Hand-over after my visit to the rental firm.

They hire out racing quadcopters to clubs and beginners' courses, and every craft crashes several times a day. They want the bare frame of a 5-inch FPV racing quadcopter as a kit, 500 a year. Their workshop fits everything else. It is a middle-priced product.

What they need:
- 190 mm between opposite motors, set in a square.
- 5.0 and 5.1 inch propellers must run free. The blades stay within 24 mm above the motor seats.
- Each motor pulls up to 15 N and mounts with M3 screws on a 16 mm circle.
- An arm should survive a 100 N knock at the motor, upward or sideways.
- A broken arm must be changed at the trackside in a few minutes with one small key, leaving the electronics in place. Moving the motor across is extra.
- A finished craft of 450 g must survive a 10 cm drop upside down, with no blow to camera or boards.
- The frame kit weighs 85 g at most and fits a case recess of 180 x 185 x 85 mm.

What it must take:
- control boards with M3 holes on a 20 mm square, needing 15 mm of screw above their floor
- a video transmitter with M2 holes on a 20 mm square
- a 14 mm wide camera with a 12 mm lens and M2 side screws, looking 40 to 50 degrees upward
- a video aerial with a 16 mm head
- a radio aerial with a 5 mm crossbar
- a battery strap 12 mm wide and 1.5 mm thick

The maker is a small sheet-routing, turning and moulding shop. Its printers can't run soft plastics, and it stocks only one grade of structural sheet.

---

**What the propellers leave free**

The rotors sit 95 mm from the centre on the diagonals, so neighbours are 134.4 mm apart. Two 5.1-inch propellers leave 134.35 − 129.54 = 4.8 mm between their tips. The body therefore has to be a narrow spine. At the lens, 36.6 mm ahead of the centre, the discs leave only about 10 mm on each side of the centre line.

Thrust and knocks size the arms. An arm leaves the central plates about 31.5 mm from the centre, so the motor acts on a lever of about 63 mm. That gives 15 × 63 = 945 N mm in flight and 6,300 N mm in the 100 N knock.

**Four loose arms, one screw each**

A one-piece X is lighter in screws, but one broken arm then scraps it and the whole craft has to be stripped. Two screws per arm would fix its angle, but they double the work at the trackside. I use one M3 screw, 26 mm from the centre, and let the arm's root do the rest. A prong 3.4 mm wide slides into a slot of a lock plate, with 0.05 mm of play a side, and a heel butts on that plate to line up the screw hole.

The arm is clamped between a middle plate above and a bottom plate below. No spacer stands between the bottom plate and the lock plate, so each screw grips its own arm whatever the sheet's tolerance. The screw goes up into a press nut in the middle plate. Once it is out, the arm draws straight outward, while the other screws hold the bottom plate and the boards stay put.

All four arms share one outline, and two are turned over. A hire fleet needs only one kind of spare arm.

**Arm thickness and the sheet**

The arms are 5 mm thick. Between the middle and bottom plates must fit the 3 mm lock plate and screw heads 1.65 mm high, 4.65 mm in all. A 4 mm arm would leave the two centre screws' heads bearing on the bottom plate.

The shank is 8.5 mm wide, with a section modulus of 8.5 × 5² / 6 = 35.4 mm³. Full thrust puts 945 / 35.4 = 27 MPa on it, and the knock 178 MPa.

The shop's stocked laminate is phenolic. At roughly 100 to 140 MPa in bending it carries thrust, but an arm breaks at about 55 to 80 N, and the rental firm races every craft. Carbon and epoxy sheet of 550 MPa carries the knock in the same outline. All arms and plates are cut from it, though it is dearer and has to be bought in. Widening a phenolic shank to suit would add mass under the propellers.

**The clamp under load**

Thrust levers the arm about the middle plate's edge. If the heel, 14 mm further in, bears alone, it presses on the bottom plate with 15 × 63 / 14 = 68 N, which the arm screws carry back up. The middle plate's lobe is pushed up by 83 N, 5.5 mm outside the nut. On about 13 mm of net width and 2 mm of thickness that is about 50 MPa. Two arms bend the bottom plate's waist with 2 × 68 × 6.4 = 870 N mm. Beside its vents 16.5 mm of width is left, which gives about 80 MPa.

A sideways knock turns the arm about its screw. Leaving friction out, the prong presses its slot with 100 × 69 / 11.75 = 590 N. On the shorter flank, 3.5 × 3 mm, that is 56 MPa. The prong's own root sees about 120 MPa if the flank bears evenly and about 180 MPa if only its tip does, at or above what phenolic bears but only a third of carbon's 550 MPa.

**Boards inside, battery below**

Four turned aluminium standoffs, 5 mm across and 25 mm long, carry a narrow 2 mm top plate. M3 x 22 stack screws are threaded through the lock plate and stand 17 mm above the deck, with 8 mm left under the top plate. The transmitter uses M2 holes in the top plate.

A battery on top would compete with the crash fin and the aerials. It goes underneath, where the arm screws are countersunk and stand only 0.2 mm proud. Its strap passes through the 2 mm gap over the bottom plate, between stack screw heads that are 14.3 mm apart.

Leads pass through two end windows of 11 x 7 mm in the middle plate. Its central window of 18.4 x 16.4 mm narrows to 18.4 x 11 mm in the lock plate, where the 12 mm strap covers it, so no lead goes down there. Motor wires run along the arms under tape. The top plate's tail is forked for the video aerial's lead.

**Soft parts where the ground hits**

Camera mount, fin, aerial cup and two aerial legs are TPU of 95 Shore A. Hard holders would be lighter on tooling but would crack or pass the blow on. Every gripping bore is 0.4 mm under what it holds, so collars of 4.6 mm stretch onto the standoffs and need no screws.

The camera mount is a hood that looks 45 degrees up. The fin stands 35 mm above the top plate, well over the lens, and sends an upside-down landing into the front standoffs. A 450 g craft falling 10 cm brings 0.45 × 9.81 × 0.1 = 0.44 J. If the fin gives 6 mm, the peak is about 150 N, an estimate still to be tested.

**Making 500 sets**

Arms and plates are routed from carbon sheet, which suits 2,000 arms a year without dies. The arms are cut along the fibres, and the middle plate lies at 45 degrees on the sheet, so that its lobes have fibres along the arms too. Carbon dust harms the lungs and conducts, so it is drawn off at the cutter. Edges are rubbed smooth where motor wires pass. Inside corners carry radii for the cutter. The arm is turned over once, for the second lead-in on its prong. Standoffs are turned, knurled, tapped from both ends and anodised black.

Soft plastic would be printed at this volume if the printers took it. They don't, so the five fittings are injection moulded. The top of the fin's pockets is filled where they would be under 1.5 mm wide. The cup's leaning socket needs a loose core laid in by hand. Screws and press nuts are bought.

**Assembly and trackside service**

1. Press six nuts into the middle plate, then fix the lock plate under it with the two centre screws.
2. Run in the stack screws and fit the standoffs.
3. Slide in the arms, add the bottom plate and tighten the four arm screws to 0.6 N m.
4. Push the legs and the camera mount onto the standoffs. The camera goes into its mount first.
5. Slip the cup over the top plate's tail, lay the plate on, add the fin and tighten the top screws.

For an arm change the battery comes off, then one screw with a 2 mm key. Stack screws can also be drawn out downward, through 6 mm holes in the bottom plate.

**Check against the brief**

- Motor diagonal: met, 190 mm in a square.
- Propellers: met on paper, but tight. With 5.1-inch blades the hood clears by 1.8 mm and the cup's pocket by 1.4 mm. The top plate's nose comes closer in plan and the cup's mouth overhangs the discs, but both lie at least 27 mm above the motor seats, 3 mm over the blades.
- Motor mounting: met, with three of the circle's four holes.
- 15 N thrust: met, at 27 MPa in the arm, about 50 MPa in the middle plate and about 80 MPa in the bottom plate, where phenolic would have little in hand and carbon has plenty.
- 100 N knock: met on paper in the arm, with at most 180 MPa in shank and prong against carbon's 550 MPa. An upward knock puts 50 × 100 / 15 = 333 MPa on the middle plate. The bottom plate sees 80 × 100 / 15 = 533 MPa if two arms are struck at once, and half that under one if the whole waist shares it. Neither plate's sum counts the notches at nut holes and vents, so the knock isn't shown to be met there. The peak stresses must be worked out before release, with smaller vents or thicker plates where they near 550 MPa. Repeated knocks, as several crashes a day bring, are still to be tested. Phenolic would fail in all four places. A set cut from it serves for fit samples and shouldn't be raced.
- Arm stiffness: a phenolic arm with its motor might ring near 67 Hz. In carbon, full thrust lifts the pad about 0.4 mm, so with some 40 g at its end an arm may ring near 150 Hz, which could still trouble the flight controller. To be tested.
- Arm change: one screw, one key, boards untouched. The time is to be tested.
- Upside-down drop: to be tested.
- Mass: about 81 g in carbon. That is close to the 85 g allowed, so a set must still be weighed.
- Case: met, about 158 x 165 mm, and 77 mm high when level, in a recess of 180 x 185 x 85 mm.
- Boards and transmitter: met, with 17 mm of screw for the 15 needed, and 2.1 mm holes on a 20 mm square for the transmitter.
- Camera: met, at 45 degrees, with a 14.5 mm seat for the 14 mm body, a 12.2 mm opening for the lens and 2.1 mm holes for the side screws.
- Video aerial: met, with a 15.6 mm bore on the 16 mm head.
- Radio aerial: met, also for a 5 mm bar longer than about 50 mm, which crosses the rear arms. With the legs' eyes 3 mm higher, its top would lie 1.5 mm above the arms' undersides. The eyes hang low enough to leave 3 − 1.5 = 1.5 mm under the arms and their tape, which costs the battery some room at the tail. It meets them about 30 mm behind the centre, so the rental firm must be asked how long its batteries are. Carbon arms so close to the bar can weaken the radio link, so its range is still to be tested.
- Strap: met, up to 14 mm wide.
- Price: not costed. Five moulds are a heavy charge on 500 sets a year, and the bought-in carbon sheet adds to it. Quotes for both are needed to tell whether the kit stays middle-priced.

design.py (build123d, millimetres) builds the pieces and their assembly, and ends with product, the parts list, where each made piece names the folder of its shop programs. Its other words: bodies: what moves as one, the first standing still; joins: how the copies of a body hold; joints: a tree, each at 0 in the pose drawn; after: joints that move first; lifted: off the floor for this move; order: each copy with the way it comes from, and how far; show: about six seconds of the product at work; comes_out: pulls right out; yearly: how many are made in a year; spec: the ratings, loads, sizes and flows of such a product.

FILE: design.py
"""533 Lite: a 190 mm split-X frame for a 5-inch racing quadcopter, bare, as it is sold.

The nose points to -y and the craft's left to +x. Heights count from the underside of the bottom plate.
"""

import math

from build123d import *


# Sheets and levels
SHEET = "carbon fibre and epoxy laminate, 0/90 with matte 3K twill faces"  # 50 GPa and 550 MPa in bending at least
ARM_T = 5
LOCK_T = 3
PLATE_T = 2
STANDOFF_L = 25
ARM_Z = PLATE_T
MIDDLE_Z = ARM_Z + ARM_T
LOCK_Z = MIDDLE_Z - LOCK_T
DECK_Z = MIDDLE_Z + PLATE_T
TOP_Z = DECK_Z + STANDOFF_L
ROOF_Z = TOP_Z + PLATE_T

# Hole patterns
WHEELBASE = 190
ARM_ANGLE = 45
ARM_SCREW_R = 26
CENTRE_SCREW_Y = 13
STANDOFF_X, STANDOFF_Y = 10, 25.5
STACK_PITCH = 20  # 20 x 20 board stack: M3 in the middle plate, M2 in the top plate
MOTOR_CIRCLE = 16  # 16 mm M3 pattern of 22xx motors, three of its four holes
MOTOR_RELIEF_D = 6
M3, M3_PITCH, M3_CLOSE, M3_CLEAR, M2_CLEAR = 3, 0.5, 3.1, 3.2, 2.1
LEAD_IN = 0.3

# Bought parts: ISO 7380 M3 button screws, DIN 7991 M3 countersunk screws, press nuts M3
BUTTON_D, BUTTON_H, BUTTON_RIM, BUTTON_FLAT, BUTTON_DOME_R = 5.7, 1.65, 0.25, 2.6, 3
SUNK_D, SUNK_RIM = 6, 0.2  # the arm screws lie flat above the battery
KEY, KEY_DEPTH, SCREW_TIP = 2, 1.1, 0.35
ARM_SCREW_L, CENTRE_SCREW_L, STANDOFF_SCREW_L, STACK_SCREW_L, TOP_SCREW_L = 12, 8, 12, 22, 10
NUT_D, NUT_H, NUT_EDGE, NUT_SHANK_D, NUT_SHANK_H = 6.3, 1.5, 0.3, 4.2, 0.9
NUT_HOLE_D, NUT_LEAD_IN = NUT_SHANK_D - 0.03, 0.2  # reamed for a light press, which laminate bears; its centre keeps 4.8 from every edge
HEAD_ROOM_D = 6

# Outlines are corners (x, y, radius). The arm's x runs out from the frame's centre; its crash tip and its prong lie on +y.
SHANK_W = 8.5
SHANK_FROM = 31
ROOT_SHOULDER, ROOT_W, ROOT_BLEND = 24.5, 14, 6
HEEL_X, HEEL_Y, HEEL_R = 17.5, -4.2, 2  # butts on the lock plate, which lines up the screw's hole
PRONG_END, PRONG_INNER, PRONG_OUTER = 11, 3.1, 6.5  # passes the stack screw's head into a slot of the lock plate
PRONG_R, PRONG_LEAD = 1.5, 0.5
PAD = [(-13.5, -SHANK_W / 2, 12), (-7, -10.6, 3), (0, -8.7, 7), (10.3, -11.8, 4.3), (8.6, -0.8, 8), (12.9, 12.5, 2), (-10.5, SHANK_W / 2, 10)]  # from the rotor axis

# Plates: one quarter or one half of each outline
MIDDLE_EDGE = [(14.5, 4, 2), (25.3, 20, 4.6), (12.7, 29.6, 4)]
MIDDLE_WINDOW = [(9.2, 5, 2), (2.5, 8.2, 4)]
END_WINDOW_W, END_WINDOW_L, END_WINDOW_Y, END_WINDOW_R = 11, 7, 23.5, 2
LOCK_WAIST, LOCK_WAIST_R = 15.5, 4  # the lock plate shows at the waist and as an ear under each standoff
LOCK_EAR = [(14.2, 24.2, 3), (14.2, 29.9, 4.4), (5.7, 29.9, 3.8), (5.7, 20.5, 2)]  # its root keeps outside the slot's flank, so that an arm draws straight out
LOCK_WINDOW_W, LOCK_WINDOW_L, LOCK_WINDOW_R = 18.4, 11, 2
SOCKET_PLAY = 0.05  # round each prong and heel
BOTTOM_WAIST = (15.7, 9, 7)
BOTTOM_LOBE = [(25.4, -7.4, 6), (32.8, -4.6, 5), (32.4, 3.8, 5)]  # along and across the arm
BOTTOM_END = [(7.4, 20.6, 1.6), (6, 23, 1.5)]  # notched round the standoff screws
VENT_R = 1.5  # the vents show through the middle window
BOTTOM_SIDE_VENT = [(x, y, VENT_R) for x, y in ((2.2, 0), (6.6, -4.6), (10.2, -2.8), (10.2, 2.8), (6.6, 4.6))]
BOTTOM_END_VENT = [(x, y, VENT_R) for x, y in ((0, 1.7), (6, 7.7), (-6, 7.7))]
TOP_NOSE = [(0, -27, 8), (7, -32.4, 1.5), (13.4, -31.2, 3.5), (14.4, -17, 25), (9.2, 1, 10), (13.8, 13.5, 12)]
TOP_TAIL = [(13.5, 29, 3.5), (5, 29, 1.5), (5, 21.5, 3)]  # forked round the aerial's lead
TIE_SLOT_L, TIE_SLOT_W, TIE_SLOT_PITCH = 7.5, 1.7, 5.6

# Standoff
STANDOFF_D = 5
STANDOFF_THREAD_L, STANDOFF_DRILL_L = 8, 10
TAP_DRILL = M3 - M3_PITCH
KNURL_DEPTH, KNURL_TEETH, KNURL_ROWS, KNURL_L, KNURL_W = 0.1, 12, 20, 1.9, 1.1  # diamonds; every other row is turned by half a tooth

# Soft fittings. Each has its origin midway between its two standoffs; a leg has it on its own standoff.
STRETCH = 0.4  # every bore that grips is so much under what it holds
COLLAR_D, COLLAR_BORE, COLLAR_LEAD = 7.6, STANDOFF_D - STRETCH, 0.4
FLANGE_T, FLANGE_SQUEEZE = 2, 0.3  # the top screws' heads sink in so far
SOFT_PLAY = 0.3

# Fin. Rows of a wall's middle line: height, rear end (x, y), front end (x, y), bow
FIN_WALL = 2
FIN_ROWS = [(0, 8.3, 10.9, 13, -4.3, 0.8), (3, 7.9, 11.4, 13.8, -2.3, 0.7), (6, 7.4, 11.8, 13.4, 0.3, 0.5), (10, 6.6, 12.4, 11.9, 3.1, 0.3),
            (15, 5.6, 13, 9.7, 5.4, 0.2), (21, 4.1, 13.8, 7, 7.5, 0.1), (28, 2.3, 14.7, 3.7, 9.4, 0.1), (35.5, 0.2, 15.6, 0.3, 11.2, 0.1)]
FIN_H, FIN_TIP_R = 35, 4
FIN_FOOT = [(0, -1.5, 8), (7, -6.7, 0.6), (8.5, -5.2, 1), (13, -5.2, 0), (11.8, 3.5, 0), (8.3, 11.8, 0)]
FIN_TOE = [(-3, 2.6), (-7, 0.6)]  # the slope of the foot's front edge, as (y, z)
FIN_PAD_REAR, FIN_PAD_FRONT = (3.8, 3.6), (7.4, 2.2)  # half width, height
FIN_SEAT_D, FIN_SEAT_H = 4, 4  # each wall gives way to a screw's head, which then beds in its foot
FIN_RIB_T = 1.4
FIN_RIB_FRONT = [(2.3, 1), (7.3, 14), (11.4, 35.5)]
FIN_RIB_REAR = [(15.8, 35.5), (11.5, 1)]
FIN_CROWN_Y, FIN_CROWN_Z, FIN_CROWN_LEAN = 14.3, 24, 42  # solid above this slope, where the pockets would be under 1.5 wide
FIN_CROWN_BACK = 1.5  # behind the walls' front ends

# Camera mount: seat for a 14 x 14 mm nano camera with M2 side screws
CAMERA_TILT = 45
CAMERA_W, CAMERA_CORNER = 14.5, 1.2
LENS_Y, LENS_Z = -11.1, 20.6  # set back, so that the hood keeps 1.8 from a 5.1-inch propeller
LENS_D, LENS_BORE, LENS_FLARE_D, LENS_RIM_D, LENS_BEAD = 12.2, 12.4, 13.4, 15, 1.5  # for a lens of 12
LENS_BORE_L, CAMERA_FRONT, CAMERA_PIVOT = 2, 6.2, 8.2  # behind the rim
PIVOT_SEAT_D, PIVOT_SEAT_X = 4.2, 8.7
LOW_COLLAR_H, HIGH_COLLAR_H = 5, 5.7
HOOD_BACK_Y = -STANDOFF_D / 2
# The hood's sections fan out from its back to the rim: angle, then half an outline as (x, way down the section)
HOOD_ROWS = [(0, [(0, 2.8), (8.5, 2.9), (11.9, 4.6), (12.1, 9.4), (9.7, 15), (10.3, 21), (12.6, 25.6), (12, 30.8), (7, 32.8), (0, 32.8)]),
             (5, [(0, 3.1), (7.2, 3.3), (10.4, 5.1), (10.7, 9.3), (9.4, 14.4), (9.8, 19.7), (11.2, 24.2), (10.6, 28.4), (6.2, 29.6), (0, 29.7)]),
             (13, [(0, 3.6), (5.5, 3.8), (8.7, 5.7), (9.3, 9.2), (9.1, 13.7), (9.3, 18), (9.6, 22), (8.7, 24.9), (4.8, 25.9), (0, 26)]),
             (28, [(0, 4.1), (3.8, 4.5), (6.6, 6.3), (8.1, 9.1), (8.4, 12.5), (8.3, 15.8), (8.1, 18.7), (6.9, 20.9), (3.6, 21.8), (0, 22)]),
             (39, [(0, 4.5), (2.8, 5), (5.2, 6.4), (6.8, 8.5), (7.6, 11), (7.6, 13.7), (6.8, 16.3), (5.1, 18.4), (2.7, 19.6), (0, 20)])]

# Aerial cup: stretches over the 16 mm head of a 5.8 GHz aerial; its lead and U.FL or MMCX plug go through the passage
AERIAL_HEAD_D = 16
CUP_Y, CUP_Z, CUP_TILT = 13.7, 10.5, 42
CUP_D, CUP_L, CUP_BORE, CUP_BORE_L, CUP_RIM_R = 19, 10.5, AERIAL_HEAD_D - STRETCH, 6.5, 0.7
CUP_FLOOR_L, CUP_PASSAGE = 9.5, 6.5
CUP_NECK_W, CUP_NECK_H, CUP_NECK_L = 28, 15.8, 22.5  # the oval into which the socket flares
CUP_FACET_Z, CUP_FACET_LEAN = 2.8, 21
CUP_TONGUE_ROWS = [(PLATE_T, -3.2, 10.2, 8.8), (3, -2.8, 10, 8), (4.5, -1.8, 10.6, 6.2), (6.5, -0.6, 11, 4.8), (9, 1.2, 9, 4.4)]  # height, middle y, width, length
LEAD_WAY_W = 5.5  # forward under the plate
POCKET_EDGE = [(15, -3.5, 1), (14.7, 1.4, 3), (12.4, 4.4, 3), (6, 8.5, 0)]  # its corners are cut back to keep 1.4 from a 5.1-inch propeller
POCKET_FLOOR, POCKET_BEVEL = 1.4, 0.9

# Aerial legs: their eyes stretch over the 5 mm bar of a 915 MHz T aerial. Side view as (y, z)
AERIAL_BAR_D = 5
LEG_COLLAR_H, LEG_T, LEG_SPLAY = 7.5, 2.6, 6
EYE_Y, EYE_Z, EYE_D, EYE_RIM_D = 8.6, -11, AERIAL_BAR_D - STRETCH, 8.4  # a long bar passes 1.5 under the rear arms
EYE_HEEL, EYE_TOE = -35, 150  # where the leg's edges leave the rim
LEG_KNEE_Y, LEG_BACK, LEG_THROAT, LEG_INSTEP_Y = 5.5, (14.1, -1), (6, -4.35), 4.3
LEG_EDGE_R, LEG_BLEND = 0.9, 1.3


def quarters(x, y):
    return [(x, y), (-x, y), (-x, -y), (x, -y)]


def on_arm(along, across=0):
    """A point of the rear left arm, in the frame's plan."""
    return tuple(Vector(along, across).rotate(Axis.Z, ARM_ANGLE))[:2]


ARM_SCREWS = quarters(*on_arm(ARM_SCREW_R))
CENTRE_SCREWS = [(0, CENTRE_SCREW_Y), (0, -CENTRE_SCREW_Y)]
STANDOFFS = quarters(STANDOFF_X, STANDOFF_Y)
STANDOFF_PAIR = [(STANDOFF_X, 0), (-STANDOFF_X, 0)]
STACK = quarters(STACK_PITCH / 2, STACK_PITCH / 2)
ON_FLOOR = (Align.CENTER, Align.CENTER, Align.MIN)
HANGING = (Align.CENTER, Align.CENTER, Align.MAX)


def both_sides(half):
    """The corners of a half on +x, then those of its mirror image."""
    return half + [(-x, *rest) for x, *rest in reversed(half) if x]


def four_sides(quarter):
    return both_sides([(x, -y, r) for x, y, r in reversed(quarter)] + quarter)


def outline(corners):
    """A face with straight sides, each corner rounded to its own radius."""
    with BuildSketch(mode=Mode.PRIVATE) as shape:
        Polygon(*[c[:2] for c in corners], align=None)
        for x, y, radius in corners:
            if radius:
                fillet(shape.vertices().sort_by_distance((x, y))[0], radius)
    face = shape.face()
    return face if face.normal_at().Z > 0 else -face


def mouths(part, places, z):
    """The edges of the round holes at these places, on the face at this height."""
    return [e for e in part.edges().filter_by(GeomType.CIRCLE) if any((e.arc_center - Vector(x, y, z)).length < 0.01 for x, y in places)]


def arm_plan():
    prong = [(ROOT_SHOULDER, ROOT_W / 2, ROOT_BLEND), (PRONG_END, PRONG_OUTER, PRONG_R), (PRONG_END, PRONG_INNER, PRONG_R)]
    heel = [(HEEL_X, PRONG_INNER, PRONG_R), (HEEL_X, HEEL_Y, HEEL_R), (ROOT_SHOULDER, -ROOT_W / 2, ROOT_BLEND)]
    pad = [(WHEELBASE / 2 + x, y, r) for x, y, r in PAD]
    return outline([(SHANK_FROM, SHANK_W / 2, ROOT_BLEND), *prong, *heel, (SHANK_FROM, -SHANK_W / 2, ROOT_BLEND), *pad])


def make_arm():
    with BuildPart() as arm:
        extrude(arm_plan(), ARM_T)

        # Lead-ins on the prong's end, which lift the plates apart as it goes in
        with BuildSketch(Plane.XZ):
            with Locations((PRONG_END, 0), (PRONG_END, ARM_T)):
                RegularPolygon(PRONG_LEAD, 4)
        extrude(amount=ROOT_W, both=True, mode=Mode.SUBTRACT)
        with Locations((ARM_SCREW_R, 0)):
            Hole(M3_CLOSE / 2)
        with Locations((WHEELBASE / 2, 0)):
            Hole(MOTOR_RELIEF_D / 2)
            with PolarLocations(MOTOR_CIRCLE / 2, 3, start_angle=-135, angular_range=270):
                Hole(M3_CLEAR / 2)
    return arm.part


def make_bottom_plate():
    """Bears on the four arms alone, so that each screw clamps its own arm whatever the sheet's thickness. The battery's strap passes over it."""
    with BuildPart() as plate:
        with BuildSketch():
            lobe = [(*on_arm(x, y), r) for x, y, r in BOTTOM_LOBE]
            add(outline(four_sides([BOTTOM_WAIST, *lobe, *BOTTOM_END])))
            with PolarLocations(0, 2):
                add(outline(BOTTOM_SIDE_VENT), mode=Mode.SUBTRACT)
                add(outline(BOTTOM_END_VENT), mode=Mode.SUBTRACT)
        extrude(amount=PLATE_T)
        with Locations(Rot(180, 0, 0)), Locations(*ARM_SCREWS):
            CounterSinkHole(M3_CLEAR / 2, SUNK_D / 2, counter_sink_angle=90)

        # A stack screw comes out through its hole, and a key reaches each centre screw
        with Locations(*STACK):
            Hole(HEAD_ROOM_D / 2)
        with Locations(*CENTRE_SCREWS):
            Hole(M3_CLEAR / 2)
    return plate.part


def make_lock_plate():
    """Screwed under the middle plate. Its four slots hold the arms' prongs on both flanks, and it is tapped for the stack screws."""
    end, heel, inner = PRONG_END - SOCKET_PLAY, HEEL_X - SOCKET_PLAY, PRONG_INNER - SOCKET_PLAY
    waist = heel - LOCK_WAIST / math.cos(math.radians(ARM_ANGLE))
    corners = [(heel, waist, LOCK_WAIST_R), (heel, inner, PRONG_R), (end, inner, PRONG_R),
               (end, PRONG_OUTER + SOCKET_PLAY, PRONG_R), (ROOT_SHOULDER, ROOT_W / 2 + SOCKET_PLAY, 0)]
    socket = [(*on_arm(x, y), r) for x, y, r in corners]
    with BuildPart() as plate:
        with BuildSketch():
            add(outline(four_sides(socket + LOCK_EAR)))
            RectangleRounded(LOCK_WINDOW_W, LOCK_WINDOW_L, LOCK_WINDOW_R, mode=Mode.SUBTRACT)
        extrude(amount=LOCK_T)
        with Locations(*STANDOFFS, *CENTRE_SCREWS):
            Hole(M3_CLOSE / 2)
        with Locations(*STACK):
            Hole(M3 / 2)
        chamfer(mouths(plate, STANDOFFS + CENTRE_SCREWS + STACK, 0), LEAD_IN)
    return plate.part


def make_middle_plate():
    """Cut at 45 degrees on the sheet, so that its fibres run along the arms."""
    with BuildPart() as plate:
        with BuildSketch():
            add(outline(four_sides(MIDDLE_EDGE)))
            add(outline(four_sides(MIDDLE_WINDOW)), mode=Mode.SUBTRACT)
            with GridLocations(0, 2 * END_WINDOW_Y, 1, 2):
                RectangleRounded(END_WINDOW_W, END_WINDOW_L, END_WINDOW_R, mode=Mode.SUBTRACT)
        extrude(amount=PLATE_T)
        with Locations(*ARM_SCREWS, *CENTRE_SCREWS):
            Hole(NUT_HOLE_D / 2)
        with Locations(*STANDOFFS, *STACK):
            Hole(M3_CLEAR / 2)
        chamfer(mouths(plate, ARM_SCREWS + CENTRE_SCREWS, PLATE_T), NUT_LEAD_IN)
    return plate.part


def make_top_plate():
    with BuildPart() as plate:
        with BuildSketch():
            add(outline(both_sides(TOP_NOSE + TOP_TAIL)))
            with Locations((0, STACK_PITCH / 2)), GridLocations(TIE_SLOT_PITCH, 0, 2, 1):
                SlotOverall(TIE_SLOT_L, TIE_SLOT_W, rotation=90, mode=Mode.SUBTRACT)
        extrude(amount=PLATE_T)
        with Locations(*STANDOFFS):
            Hole(M3_CLEAR / 2)
        with Locations(*STACK):
            Hole(M2_CLEAR / 2)
        chamfer(mouths(plate, STANDOFFS, PLATE_T), LEAD_IN)
    return plate.part


def make_standoff():
    """Knurled outside, tapped M3 at both ends."""
    rise = STANDOFF_L / (KNURL_ROWS + 2)
    with BuildPart() as dent:
        with BuildSketch(Plane.YZ.offset(STANDOFF_D / 2)) as diamond:
            Polygon((KNURL_W / 2, 0), (0, KNURL_L / 2), (-KNURL_W / 2, 0), (0, -KNURL_L / 2), align=None)
        loft([diamond.sketch, Vertex(STANDOFF_D / 2 - KNURL_DEPTH, 0, 0)])
    with BuildPart() as standoff:
        Cylinder(STANDOFF_D / 2, STANDOFF_L, align=ON_FLOOR)
        chamfer(standoff.edges().filter_by(GeomType.CIRCLE), LEAD_IN)
        with Locations(Pos(0, 0, STANDOFF_L), Rot(180, 0, 0)):
            CounterBoreHole(TAP_DRILL / 2, M3 / 2, STANDOFF_THREAD_L, STANDOFF_DRILL_L)
        with Locations(*[Pos(0, 0, (row + 1.5) * rise) * Rot(0, 0, 180 * row / KNURL_TEETH) for row in range(KNURL_ROWS)]), PolarLocations(0, KNURL_TEETH):
            add(dent, mode=Mode.SUBTRACT)
    return standoff.part


def top_plate_plan(y):
    """Seen from the standoffs at y."""
    return Pos(0, -y) * outline(both_sides(TOP_NOSE + TOP_TAIL))


def collar_bore(high):
    """Stretches over a standoff, with a lead-in at its foot."""
    with BuildPart(mode=Mode.PRIVATE) as bore:
        Cylinder(COLLAR_BORE / 2, high, align=ON_FLOOR)
        Cone(COLLAR_BORE / 2 + COLLAR_LEAD, COLLAR_BORE / 2, COLLAR_LEAD, align=ON_FLOOR)
    return bore.part


def fin_section(z, rear_x, rear_y, front_x, front_y, bow):
    rear, front = Vector(rear_x, rear_y), Vector(front_x, front_y)
    with BuildSketch(Plane.XY.offset(z), mode=Mode.PRIVATE) as section:
        SlotArc(Edge.make_three_point_arc(rear, (rear + front) / 2 + Vector(bow, 0), front), FIN_WALL)
    return section.sketch


def make_fin():
    """Props up an upturned craft: two leaning walls and a rib on a foot."""
    rear_y, front_y, height = FIN_FOOT[-1][1], FIN_FOOT[1][1], FIN_ROWS[-1][0]
    with BuildPart() as foot:
        for y, (half, high) in ((rear_y, FIN_PAD_REAR), (front_y, FIN_PAD_FRONT)):
            with BuildSketch(Plane.XZ.offset(-y)):
                Rectangle(2 * half, high, align=(Align.CENTER, Align.MIN))
        loft()
        plan = outline(both_sides(FIN_FOOT))
        extrude(plan, height, mode=Mode.INTERSECT)
        extrude(plan, FLANGE_T)
        with BuildSketch(Plane.YZ):
            Polygon(*FIN_TOE, (FIN_TOE[1][0], height), align=None)
        extrude(amount=height, both=True, mode=Mode.SUBTRACT)
    with BuildPart() as crown:
        for z, back_x, back_y, nose_x, nose_y, _ in FIN_ROWS[-3:]:
            with BuildSketch(Plane.XY.offset(z)):
                Polygon((-1, nose_y + FIN_CROWN_BACK), (nose_x, nose_y + FIN_CROWN_BACK), (back_x, back_y - FIN_WALL / 4), (-1, back_y - FIN_WALL / 4), align=None)
        loft(ruled=True)
        split(bisect_by=Plane((0, FIN_CROWN_Y, FIN_CROWN_Z), z_dir=Vector(0, 0, 1).rotate(Axis.X, -FIN_CROWN_LEAN)))
    with BuildPart() as fin:
        loft([fin_section(*row) for row in FIN_ROWS])
        add(crown)
        with BuildSketch(Plane.YZ):
            with BuildLine():
                ThreePointArc(*FIN_RIB_FRONT)
                Polyline(FIN_RIB_FRONT[-1], *FIN_RIB_REAR, FIN_RIB_FRONT[0])
            make_face()
        extrude(amount=FIN_RIB_T / 2, both=True)
        split(bisect_by=Plane.YZ)
        with BuildSketch(Plane.XZ):
            with Locations((0, FIN_H - FIN_TIP_R)):
                Rectangle(4 * FIN_TIP_R, 2 * FIN_TIP_R, align=(Align.CENTER, Align.MIN))
                Circle(FIN_TIP_R, mode=Mode.SUBTRACT)
        extrude(amount=height, both=True, mode=Mode.SUBTRACT)
        mirror(about=Plane.YZ)
        add(foot)
        with Locations(*STANDOFF_PAIR):
            Cylinder(M3_CLEAR / 2, FLANGE_T, align=ON_FLOOR, mode=Mode.SUBTRACT)
            with Locations((0, 0, FLANGE_T)):
                Cone(HEAD_ROOM_D / 2, FIN_SEAT_D / 2, FIN_SEAT_H, align=ON_FLOOR, mode=Mode.SUBTRACT)
    return fin.part


LENS = Plane((0, LENS_Y, LENS_Z), x_dir=(1, 0, 0), z_dir=Vector(0, 1, 0).rotate(Axis.X, -CAMERA_TILT))  # z runs into the hood
LENS_WAY = (HOOD_BACK_Y - LENS_Y) / math.sin(math.radians(CAMERA_TILT))
HOOD_HINGE = LENS.origin - LENS.y_dir * LENS_WAY  # where the planes of the hood's back and of its rim meet


def hood_section(angle, half):
    down = Vector(0, 0, -1).rotate(Axis.X, -angle)
    points = [HOOD_HINGE + Vector(x, 0, 0) + down * way for x, way in half]
    ends = [Vector(half[1][0], 0, 0), Vector(-half[-2][0], 0, 0)]
    side = Edge.make_spline(points, ends, parameters=list(range(len(points))), scale=False)
    return Face(Wire([side, Edge.make_line(points[-1], points[0])]))


def make_camera_mount():
    """A hood on four collars. Its left half is built, then mirrored."""
    steps = len(HOOD_ROWS[0][1]) - 1
    rim = [Vector(0, -LENS_RIM_D / 2).rotate(Axis.Z, 180 * k / steps) for k in range(steps + 1)]
    rim_row = (CAMERA_TILT, [(round(p.X, 6), LENS_WAY + p.Y) for p in rim])
    high_collar_z = STANDOFF_L - HIGH_COLLAR_H
    with BuildPart() as mount:
        loft([hood_section(*row) for row in HOOD_ROWS + [rim_row]])
        split(bisect_by=Plane.XY)
        nose_room = Face(top_plate_plan(-STANDOFF_Y).outer_wire().offset_2d(SOFT_PLAY))
        extrude(Pos(0, 0, STANDOFF_L) * nose_room, STANDOFF_L, dir=(0, 0, 1), mode=Mode.SUBTRACT)
        with Locations((STANDOFF_X, 0, high_collar_z)):
            Cylinder(COLLAR_D / 2, HIGH_COLLAR_H, align=ON_FLOOR)

        # Lens bore, which widens into the camera's square seat
        with Locations(LENS):
            Cylinder(LENS_BORE / 2, 2 * LENS_BORE_L, mode=Mode.SUBTRACT)
        with Locations(LENS.offset(LENS_BORE_L)):
            Cone(LENS_BORE / 2, LENS_FLARE_D / 2, CAMERA_FRONT - LENS_BORE_L, align=ON_FLOOR, mode=Mode.SUBTRACT)
        with BuildSketch(LENS.offset(CAMERA_FRONT)):
            RectangleRounded(CAMERA_W, CAMERA_W, CAMERA_CORNER)
        extrude(amount=STANDOFF_L, mode=Mode.SUBTRACT)
        with Locations(Plane(LENS.offset(CAMERA_PIVOT).origin + Vector(PIVOT_SEAT_X, 0, 0), z_dir=(1, 0, 0))):
            Cylinder(PIVOT_SEAT_D / 2, FLANGE_T, align=ON_FLOOR, mode=Mode.SUBTRACT)
            Cylinder(M2_CLEAR / 2, FLANGE_T, align=HANGING, mode=Mode.SUBTRACT)

        # The low collars fold aside as the camera goes in, before the mount is on its standoffs
        with Locations((STANDOFF_X, 0)):
            Cylinder(COLLAR_D / 2, LOW_COLLAR_H, align=ON_FLOOR)
            add(collar_bore(LOW_COLLAR_H), mode=Mode.SUBTRACT)
        with Locations((STANDOFF_X, 0, high_collar_z)):
            add(collar_bore(HIGH_COLLAR_H), mode=Mode.SUBTRACT)
        mirror(about=Plane.YZ)
        with Locations(LENS):
            Torus((LENS_D + LENS_BEAD) / 2, LENS_BEAD / 2)  # the bead round the lens
    return mount.part


CUP = Plane((0, CUP_Y, CUP_Z), x_dir=(1, 0, 0), z_dir=Vector(0, -1, 0).rotate(Axis.X, CUP_TILT))  # z runs into the cup


def make_aerial_cup():
    """A leaning socket on a flat pocket, which slips over the top plate's tail."""
    front = POCKET_EDGE[0][1]
    with BuildPart() as pocket:
        extrude(Pos(0, 0, -POCKET_FLOOR) * outline(both_sides(POCKET_EDGE)), POCKET_FLOOR + PLATE_T + FLANGE_T)
        fillet(pocket.faces().sort_by(Axis.Z)[-1].edges(), POCKET_BEVEL)
    with BuildPart() as cup:
        with BuildSketch(CUP.offset(CUP_L)) as waist:
            Circle(CUP_D / 2)
        with BuildSketch(CUP.offset(CUP_NECK_L)):
            Ellipse(CUP_NECK_W / 2, CUP_NECK_H / 2)
        loft()
        extrude(waist.sketch, -CUP_L)
        split(bisect_by=Plane.XY.offset(-POCKET_FLOOR))

        # A sloping facet runs down to the pocket's mouth, and a tongue lies on the plate ahead of it
        split(bisect_by=Plane((0, front, CUP_FACET_Z), z_dir=Vector(0, 1, 0).rotate(Axis.X, -CUP_FACET_LEAN)))
        split(bisect_by=Plane.XZ.offset(-front), keep=Keep.BOTTOM)
        with BuildPart():
            for z, y, wide, long in CUP_TONGUE_ROWS:
                with BuildSketch(Plane.XY.offset(z)), Locations((0, y)):
                    Ellipse(wide / 2, long / 2)
            loft()
        add(pocket)
        extrude(top_plate_plan(STANDOFF_Y), PLATE_T, mode=Mode.SUBTRACT)
        with Locations(CUP):
            Cylinder(CUP_BORE / 2, CUP_BORE_L, align=ON_FLOOR, mode=Mode.SUBTRACT)
            Cylinder(CUP_PASSAGE / 2, CUP_NECK_L, align=ON_FLOOR, mode=Mode.SUBTRACT)
        Box(LEAD_WAY_W, -front, POCKET_FLOOR, align=(Align.CENTER, Align.MAX, Align.MAX), mode=Mode.SUBTRACT)
        with Locations(CUP.offset(CUP_BORE_L)):
            Cone(CUP_BORE / 2, CUP_PASSAGE / 2, CUP_FLOOR_L - CUP_BORE_L, align=ON_FLOOR, mode=Mode.SUBTRACT)
        fillet(cup.faces().filter_by(CUP).sort_by(Axis(CUP.origin, CUP.z_dir))[0].edges(), CUP_RIM_R)  # also the head's lead-in
        with Locations(*STANDOFF_PAIR):
            Cylinder(STANDOFF_D / 2 + SOFT_PLAY, POCKET_FLOOR, align=HANGING, mode=Mode.SUBTRACT)
            Cylinder(M3_CLEAR / 2, PLATE_T + FLANGE_T, align=ON_FLOOR, mode=Mode.SUBTRACT)
            with Locations((0, 0, PLATE_T + FLANGE_T)):
                Cylinder(HEAD_ROOM_D / 2, CUP_D, align=ON_FLOOR, mode=Mode.SUBTRACT)
    return cup.part


def make_left_leg():
    heel, toe = (Vector(EYE_Y, EYE_Z) + Vector(EYE_RIM_D / 2, 0).rotate(Axis.Z, angle) for angle in (EYE_HEEL, EYE_TOE))
    knee, instep = (LEG_KNEE_Y, LEG_COLLAR_H), (LEG_INSTEP_Y, 0)
    with BuildPart() as leg:
        with BuildSketch(Plane.YZ.offset(-COLLAR_D / 2)):
            with BuildLine():
                Polyline(instep, (0, 0), (0, LEG_COLLAR_H), knee)
                Spline(knee, LEG_BACK, heel, tangents=[(1, 0), Vector(1, 0).rotate(Axis.Z, EYE_HEEL - 90)])
                ThreePointArc(heel, (EYE_Y, EYE_Z - EYE_RIM_D / 2), toe)
                ThreePointArc(toe, LEG_THROAT, instep)
            make_face()
        extrude(amount=LEG_T)
        fillet(leg.faces().sort_by(Axis.X)[-1].edges().sort_by(Axis.Y)[1:], LEG_EDGE_R)
        with BuildSketch() as collar:
            Circle(COLLAR_D / 2)
            with Locations((-COLLAR_D / 2, 0)):
                Rectangle(LEG_T, LEG_KNEE_Y, align=(Align.MIN, Align.MIN))
            fillet(collar.vertices().sort_by_distance((0, COLLAR_D / 2))[0], LEG_BLEND)
        extrude(amount=LEG_COLLAR_H)
        add(collar_bore(LEG_COLLAR_H), mode=Mode.SUBTRACT)
        with Locations(Plane((0, EYE_Y, EYE_Z), z_dir=(1, 0, 0))):
            Hole(EYE_D / 2)
        chamfer(leg.edges(Select.LAST).filter_by(GeomType.CIRCLE), COLLAR_LEAD)
    return leg.part


def make_right_leg():
    left = make_left_leg()
    with BuildPart() as leg:
        mirror(left, about=Plane.YZ)
    return leg.part


def make_button_screw(length):
    with BuildPart() as screw:
        with BuildSketch(Plane.XZ):
            with BuildLine():
                Polyline((BUTTON_FLAT / 2, BUTTON_H), (0, BUTTON_H), (0, -length), (M3 / 2, -length), (M3 / 2, 0), (BUTTON_D / 2, 0), (BUTTON_D / 2, BUTTON_RIM))
                RadiusArc((BUTTON_D / 2, BUTTON_RIM), (BUTTON_FLAT / 2, BUTTON_H), -BUTTON_DOME_R)
            make_face()
        revolve(axis=Axis.Z)
        chamfer(screw.edges().filter_by(GeomType.CIRCLE).sort_by(Axis.Z)[0], SCREW_TIP)
        with BuildSketch(Plane.XY.offset(BUTTON_H)):
            RegularPolygon(KEY / 2, 6, major_radius=False)
        extrude(amount=-KEY_DEPTH, mode=Mode.SUBTRACT)
    return screw.part


def make_sunk_screw(length):
    with BuildPart() as screw:
        with BuildSketch(Plane.XZ):
            neck = -SUNK_RIM - (SUNK_D - M3) / 2
            Polygon((0, 0), (0, -length), (M3 / 2, -length), (M3 / 2, neck), (SUNK_D / 2, -SUNK_RIM), (SUNK_D / 2, 0), align=None)
        revolve(axis=Axis.Z)
        chamfer(screw.edges().filter_by(GeomType.CIRCLE).sort_by(Axis.Z)[0], SCREW_TIP)
        with BuildSketch():
            RegularPolygon(KEY / 2, 6, major_radius=False)
        extrude(amount=-KEY_DEPTH, mode=Mode.SUBTRACT)
    return screw.part


def make_press_nut():
    with BuildPart() as nut:
        Cylinder(NUT_D / 2, NUT_H, align=ON_FLOOR)
        chamfer(nut.edges().filter_by(GeomType.CIRCLE).sort_by(Axis.Z)[-1], NUT_EDGE)
        Cylinder(NUT_SHANK_D / 2, NUT_SHANK_H, align=HANGING)
        Hole(M3 / 2)
    return nut.part


# The bare frame rests nose down, on the two aerial legs and on the crash tips of the front arms.
TIP_Y = (Rot(0, 0, ARM_ANGLE) * arm_plan()).bounding_box().max.Y
REST_SPAN = Vector(TIP_Y + STANDOFF_Y + EYE_Y, ARM_Z - DECK_Z - EYE_Z)
REST_TILT = math.asin(EYE_RIM_D / 2 / REST_SPAN.length) + math.atan2(REST_SPAN.Y, REST_SPAN.X)
REST_LIFT = TIP_Y * math.sin(REST_TILT) - ARM_Z * math.cos(REST_TILT)
REST = Pos(0, 0, REST_LIFT) * Rot(math.degrees(REST_TILT), 0, 0)


def point(x, y, z):
    return list((REST * Pos(x, y, z)).position)


def way(x, y, z):
    return list(Vector(x, y, z).normalized().rotate(Axis.X, math.degrees(REST_TILT)))


if __name__ == "__main__":
    arm, standoff, nut, arm_screw = make_arm(), make_standoff(), make_press_nut(), make_sunk_screw(ARM_SCREW_L)
    centre_screw, standoff_screw, stack_screw, top_screw = map(make_button_screw, (CENTRE_SCREW_L, STANDOFF_SCREW_L, STACK_SCREW_L, TOP_SCREW_L))
    over = Rot(180, 0, 0)
    assembly = Compound(children=[
        REST * Pos(0, 0, MIDDLE_Z) * make_middle_plate(),  # Middle plate-1
        REST * Pos(0, 0, LOCK_Z) * make_lock_plate(),  # Lock plate-1
        REST * make_bottom_plate(),  # Bottom plate-1
        REST * Pos(0, 0, TOP_Z) * make_top_plate(),  # Top plate-1
        REST * Pos(0, 0, ARM_Z) * Rot(0, 0, ARM_ANGLE) * arm,  # Arm-1
        REST * Pos(0, 0, MIDDLE_Z) * Rot(0, 0, 180 - ARM_ANGLE) * over * arm,  # Arm-2
        REST * Pos(0, 0, ARM_Z) * Rot(0, 0, 180 + ARM_ANGLE) * arm,  # Arm-3
        REST * Pos(0, 0, MIDDLE_Z) * Rot(0, 0, -ARM_ANGLE) * over * arm,  # Arm-4
        *[REST * Pos(x, y, DECK_Z) * standoff for x, y in STANDOFFS],  # Standoff
        REST * Pos(0, -STANDOFF_Y, DECK_Z) * make_camera_mount(),  # Camera mount-1
        REST * Pos(0, -STANDOFF_Y, ROOF_Z) * make_fin(),  # Fin-1
        REST * Pos(0, STANDOFF_Y, TOP_Z) * make_aerial_cup(),  # Aerial cup-1
        REST * Pos(STANDOFF_X, STANDOFF_Y, DECK_Z) * Rot(0, 0, -LEG_SPLAY) * make_left_leg(),  # Left aerial leg-1
        REST * Pos(-STANDOFF_X, STANDOFF_Y, DECK_Z) * Rot(0, 0, LEG_SPLAY) * make_right_leg(),  # Right aerial leg-1
        *[REST * Pos(x, y, DECK_Z) * nut for x, y in ARM_SCREWS + CENTRE_SCREWS],  # Press nut
        *[REST * Pos(x, y, -SUNK_RIM) * over * arm_screw for x, y in ARM_SCREWS],  # Arm screw
        *[REST * Pos(x, y, LOCK_Z) * over * centre_screw for x, y in CENTRE_SCREWS],  # Centre screw
        *[REST * Pos(x, y, LOCK_Z) * over * standoff_screw for x, y in STANDOFFS],  # Standoff screw
        *[REST * Pos(x, y, LOCK_Z) * over * stack_screw for x, y in STACK],  # Stack screw
        *[REST * Pos(x, y, ROOF_Z + FLANGE_T - FLANGE_SQUEEZE) * top_screw for x, y in STANDOFFS],  # Top screw
    ])


def copies(name, count=4):
    return [f"{name}-{k + 1}" for k in range(count)]


def put(names, side, travel):
    return {"put": names, "from": side, "travel": travel}


# A 100 N knock on a pad puts 180 MPa on the shank, a third of what SHEET bears; full thrust lifts the pad 0.4.
# Plain phenolic bears the thrust but breaks at 55 to 80 N, so it serves for fit samples only.
CARBON = {"material": SHEET, "finish": "#414249 plastic"}
ORANGE = {"material": "TPU", "finish": "#ffa030 plastic"}  # 95 Shore A; moulded, since the shop's printers take none
BLACK = {"finish": "blackened steel"}
UP, DOWN = way(0, 0, 1), way(0, 0, -1)
CORNERS = list(zip(("rear left", "rear right", "front right", "front left"), copies("Arm"), copies("Arm screw"), ARM_SCREWS))
UNDONE = 360 * ARM_SCREW_L / M3_PITCH  # the thread lets go after eight turns, and the screw is drawn out the rest of the way
DRAWN = 30
MOTOR_THRUST = 15  # newtons, of a 2207 motor with a 5-inch propeller

# The kit has no motors, boards or cables. What its owner moves is an arm: one screw comes out, and the arm draws out of its slot.
# An arm is drawn clamped, with no play in height; without its screw, that lobe of the bottom plate springs aside by a sheet's tolerance.
# Every screw takes medium thread locker. Tighten to 0.6 N m in press nuts, 0.4 in standoffs and 0.2 in the lock plate; top screws until they squeeze their flange.
product = {
    "name": "533 Lite 190 mm 5-inch FPV racing frame",
    "yearly": 500,
    "pieces": {
        "Arm": {"folder": "arm", **CARBON},
        "Bottom plate": {"folder": "bottom_plate", **CARBON},
        "Lock plate": {"folder": "lock_plate", **CARBON},
        "Middle plate": {"folder": "middle_plate", **CARBON},
        "Top plate": {"folder": "top_plate", **CARBON},
        "Standoff": {"folder": "standoff", "material": "aluminium 6061-T6", "finish": "black anodised"},
        "Camera mount": {"folder": "camera_mount", **ORANGE},
        "Fin": {"folder": "fin", **ORANGE},
        "Aerial cup": {"folder": "aerial_cup", **ORANGE},
        "Left aerial leg": {"folder": "left_leg", **ORANGE},
        "Right aerial leg": {"folder": "right_leg", **ORANGE},
        "Press nut": {"bought": "CLINCH M3", **BLACK},
        "Arm screw": {"bought": f"DIN 7991 countersunk socket screw M3 x {ARM_SCREW_L}, 10.9", "material": "steel", **BLACK,
                      "threads": [{"male": True, "d": M3, "pitch": M3_PITCH, "from": [0, 0, -SUNK_RIM - (SUNK_D - M3) / 2], "to": [0, 0, -ARM_SCREW_L]}]},
        "Centre screw": {"bought": f"ISO7380 M3x{CENTRE_SCREW_L}", **BLACK},
        "Standoff screw": {"bought": f"ISO7380 M3x{STANDOFF_SCREW_L}", **BLACK},
        "Stack screw": {"bought": f"ISO7380 M3x{STACK_SCREW_L}", **BLACK},
        "Top screw": {"bought": f"ISO7380 M3x{TOP_SCREW_L}", **BLACK},
    },
    "bodies": {"frame": ["Middle plate-1"],
               **{f"{corner} arm": [arm_copy] for corner, arm_copy, _, _ in CORNERS},
               **{f"{corner} screw": [screw_copy] for corner, _, screw_copy, _ in CORNERS}},
    # Each screw draws its nut's body down onto the plate. The serrated ring under the body, which keeps it from turning, is left out
    "joins": [*[[nut_copy, "Middle plate-1", "press"] for nut_copy in copies("Press nut", 6)],
              ["Left aerial leg-1", "Standoff-1", "press"], ["Right aerial leg-1", "Standoff-2", "press"],
              ["Camera mount-1", "Standoff-3", "press"], ["Camera mount-1", "Standoff-4", "press"]],
    "joints": [joint for corner, _, _, (x, y) in CORNERS for joint in (
        {"name": f"{corner} screw", "type": "screw", "on": "frame", "moves": f"{corner} screw", "at": point(x, y, 0), "axis": DOWN,
         "pitch": M3_PITCH, "range": [0, UNDONE], "comes_out": True, "lifted": True},
        {"name": f"{corner} arm", "type": "slide", "on": "frame", "moves": f"{corner} arm", "at": point(x, y, ARM_Z + ARM_T / 2), "axis": way(x, y, 0),
         "range": [0, DRAWN], "after": {f"{corner} screw": UNDONE}, "comes_out": True, "lifted": True})],
    "order": [
        {"put": ["Middle plate-1"]},
        put(copies("Press nut", 6), UP, 10),
        put(["Lock plate-1"], DOWN, 10),
        put(copies("Centre screw", 2), DOWN, 15),
        put(copies("Stack screw"), DOWN, 30),
        put(copies("Standoff screw"), DOWN, 15),
        put(copies("Standoff"), UP, 25),
        *[put([arm_copy], way(x, y, 0), DRAWN) for _, arm_copy, _, (x, y) in CORNERS],
        put(["Bottom plate-1"], DOWN, 10),
        put(copies("Arm screw"), DOWN, 15),
        put(["Left aerial leg-1", "Right aerial leg-1"], UP, 40),
        put(["Camera mount-1"], UP, 30),
        {"group": "roof", "steps": [{"put": ["Top plate-1"]}, put(["Aerial cup-1"], way(0, 1, 0), 15)]},
        put(["@roof"], UP, 15),
        put(["Fin-1"], UP, 15),
        put(copies("Top screw"), UP, 45),
    ],
    "show": [{"move": {f"{corner} {part}": to for corner, *_ in pair}, "seconds": 0.8}
             for pair in (CORNERS[0::2], CORNERS[1::2]) for part, to in (("screw", UNDONE), ("arm", DRAWN), ("arm", 0), ("screw", 0))],
    "spec": {"grams": 81,
             "loads": [{"on": arm_copy, "newtons": MOTOR_THRUST, "way": UP, "at": point(x * WHEELBASE / 2 / ARM_SCREW_R, y * WHEELBASE / 2 / ARM_SCREW_R, MIDDLE_Z)} for _, arm_copy, _, (x, y) in CORNERS],
             "mates": [["Middle plate-1", f"holes {STACK_PITCH}"], ["Top plate-1", f"holes {STACK_PITCH}"], ["Arm-1", f"PCD {MOTOR_CIRCLE}"]]},
}
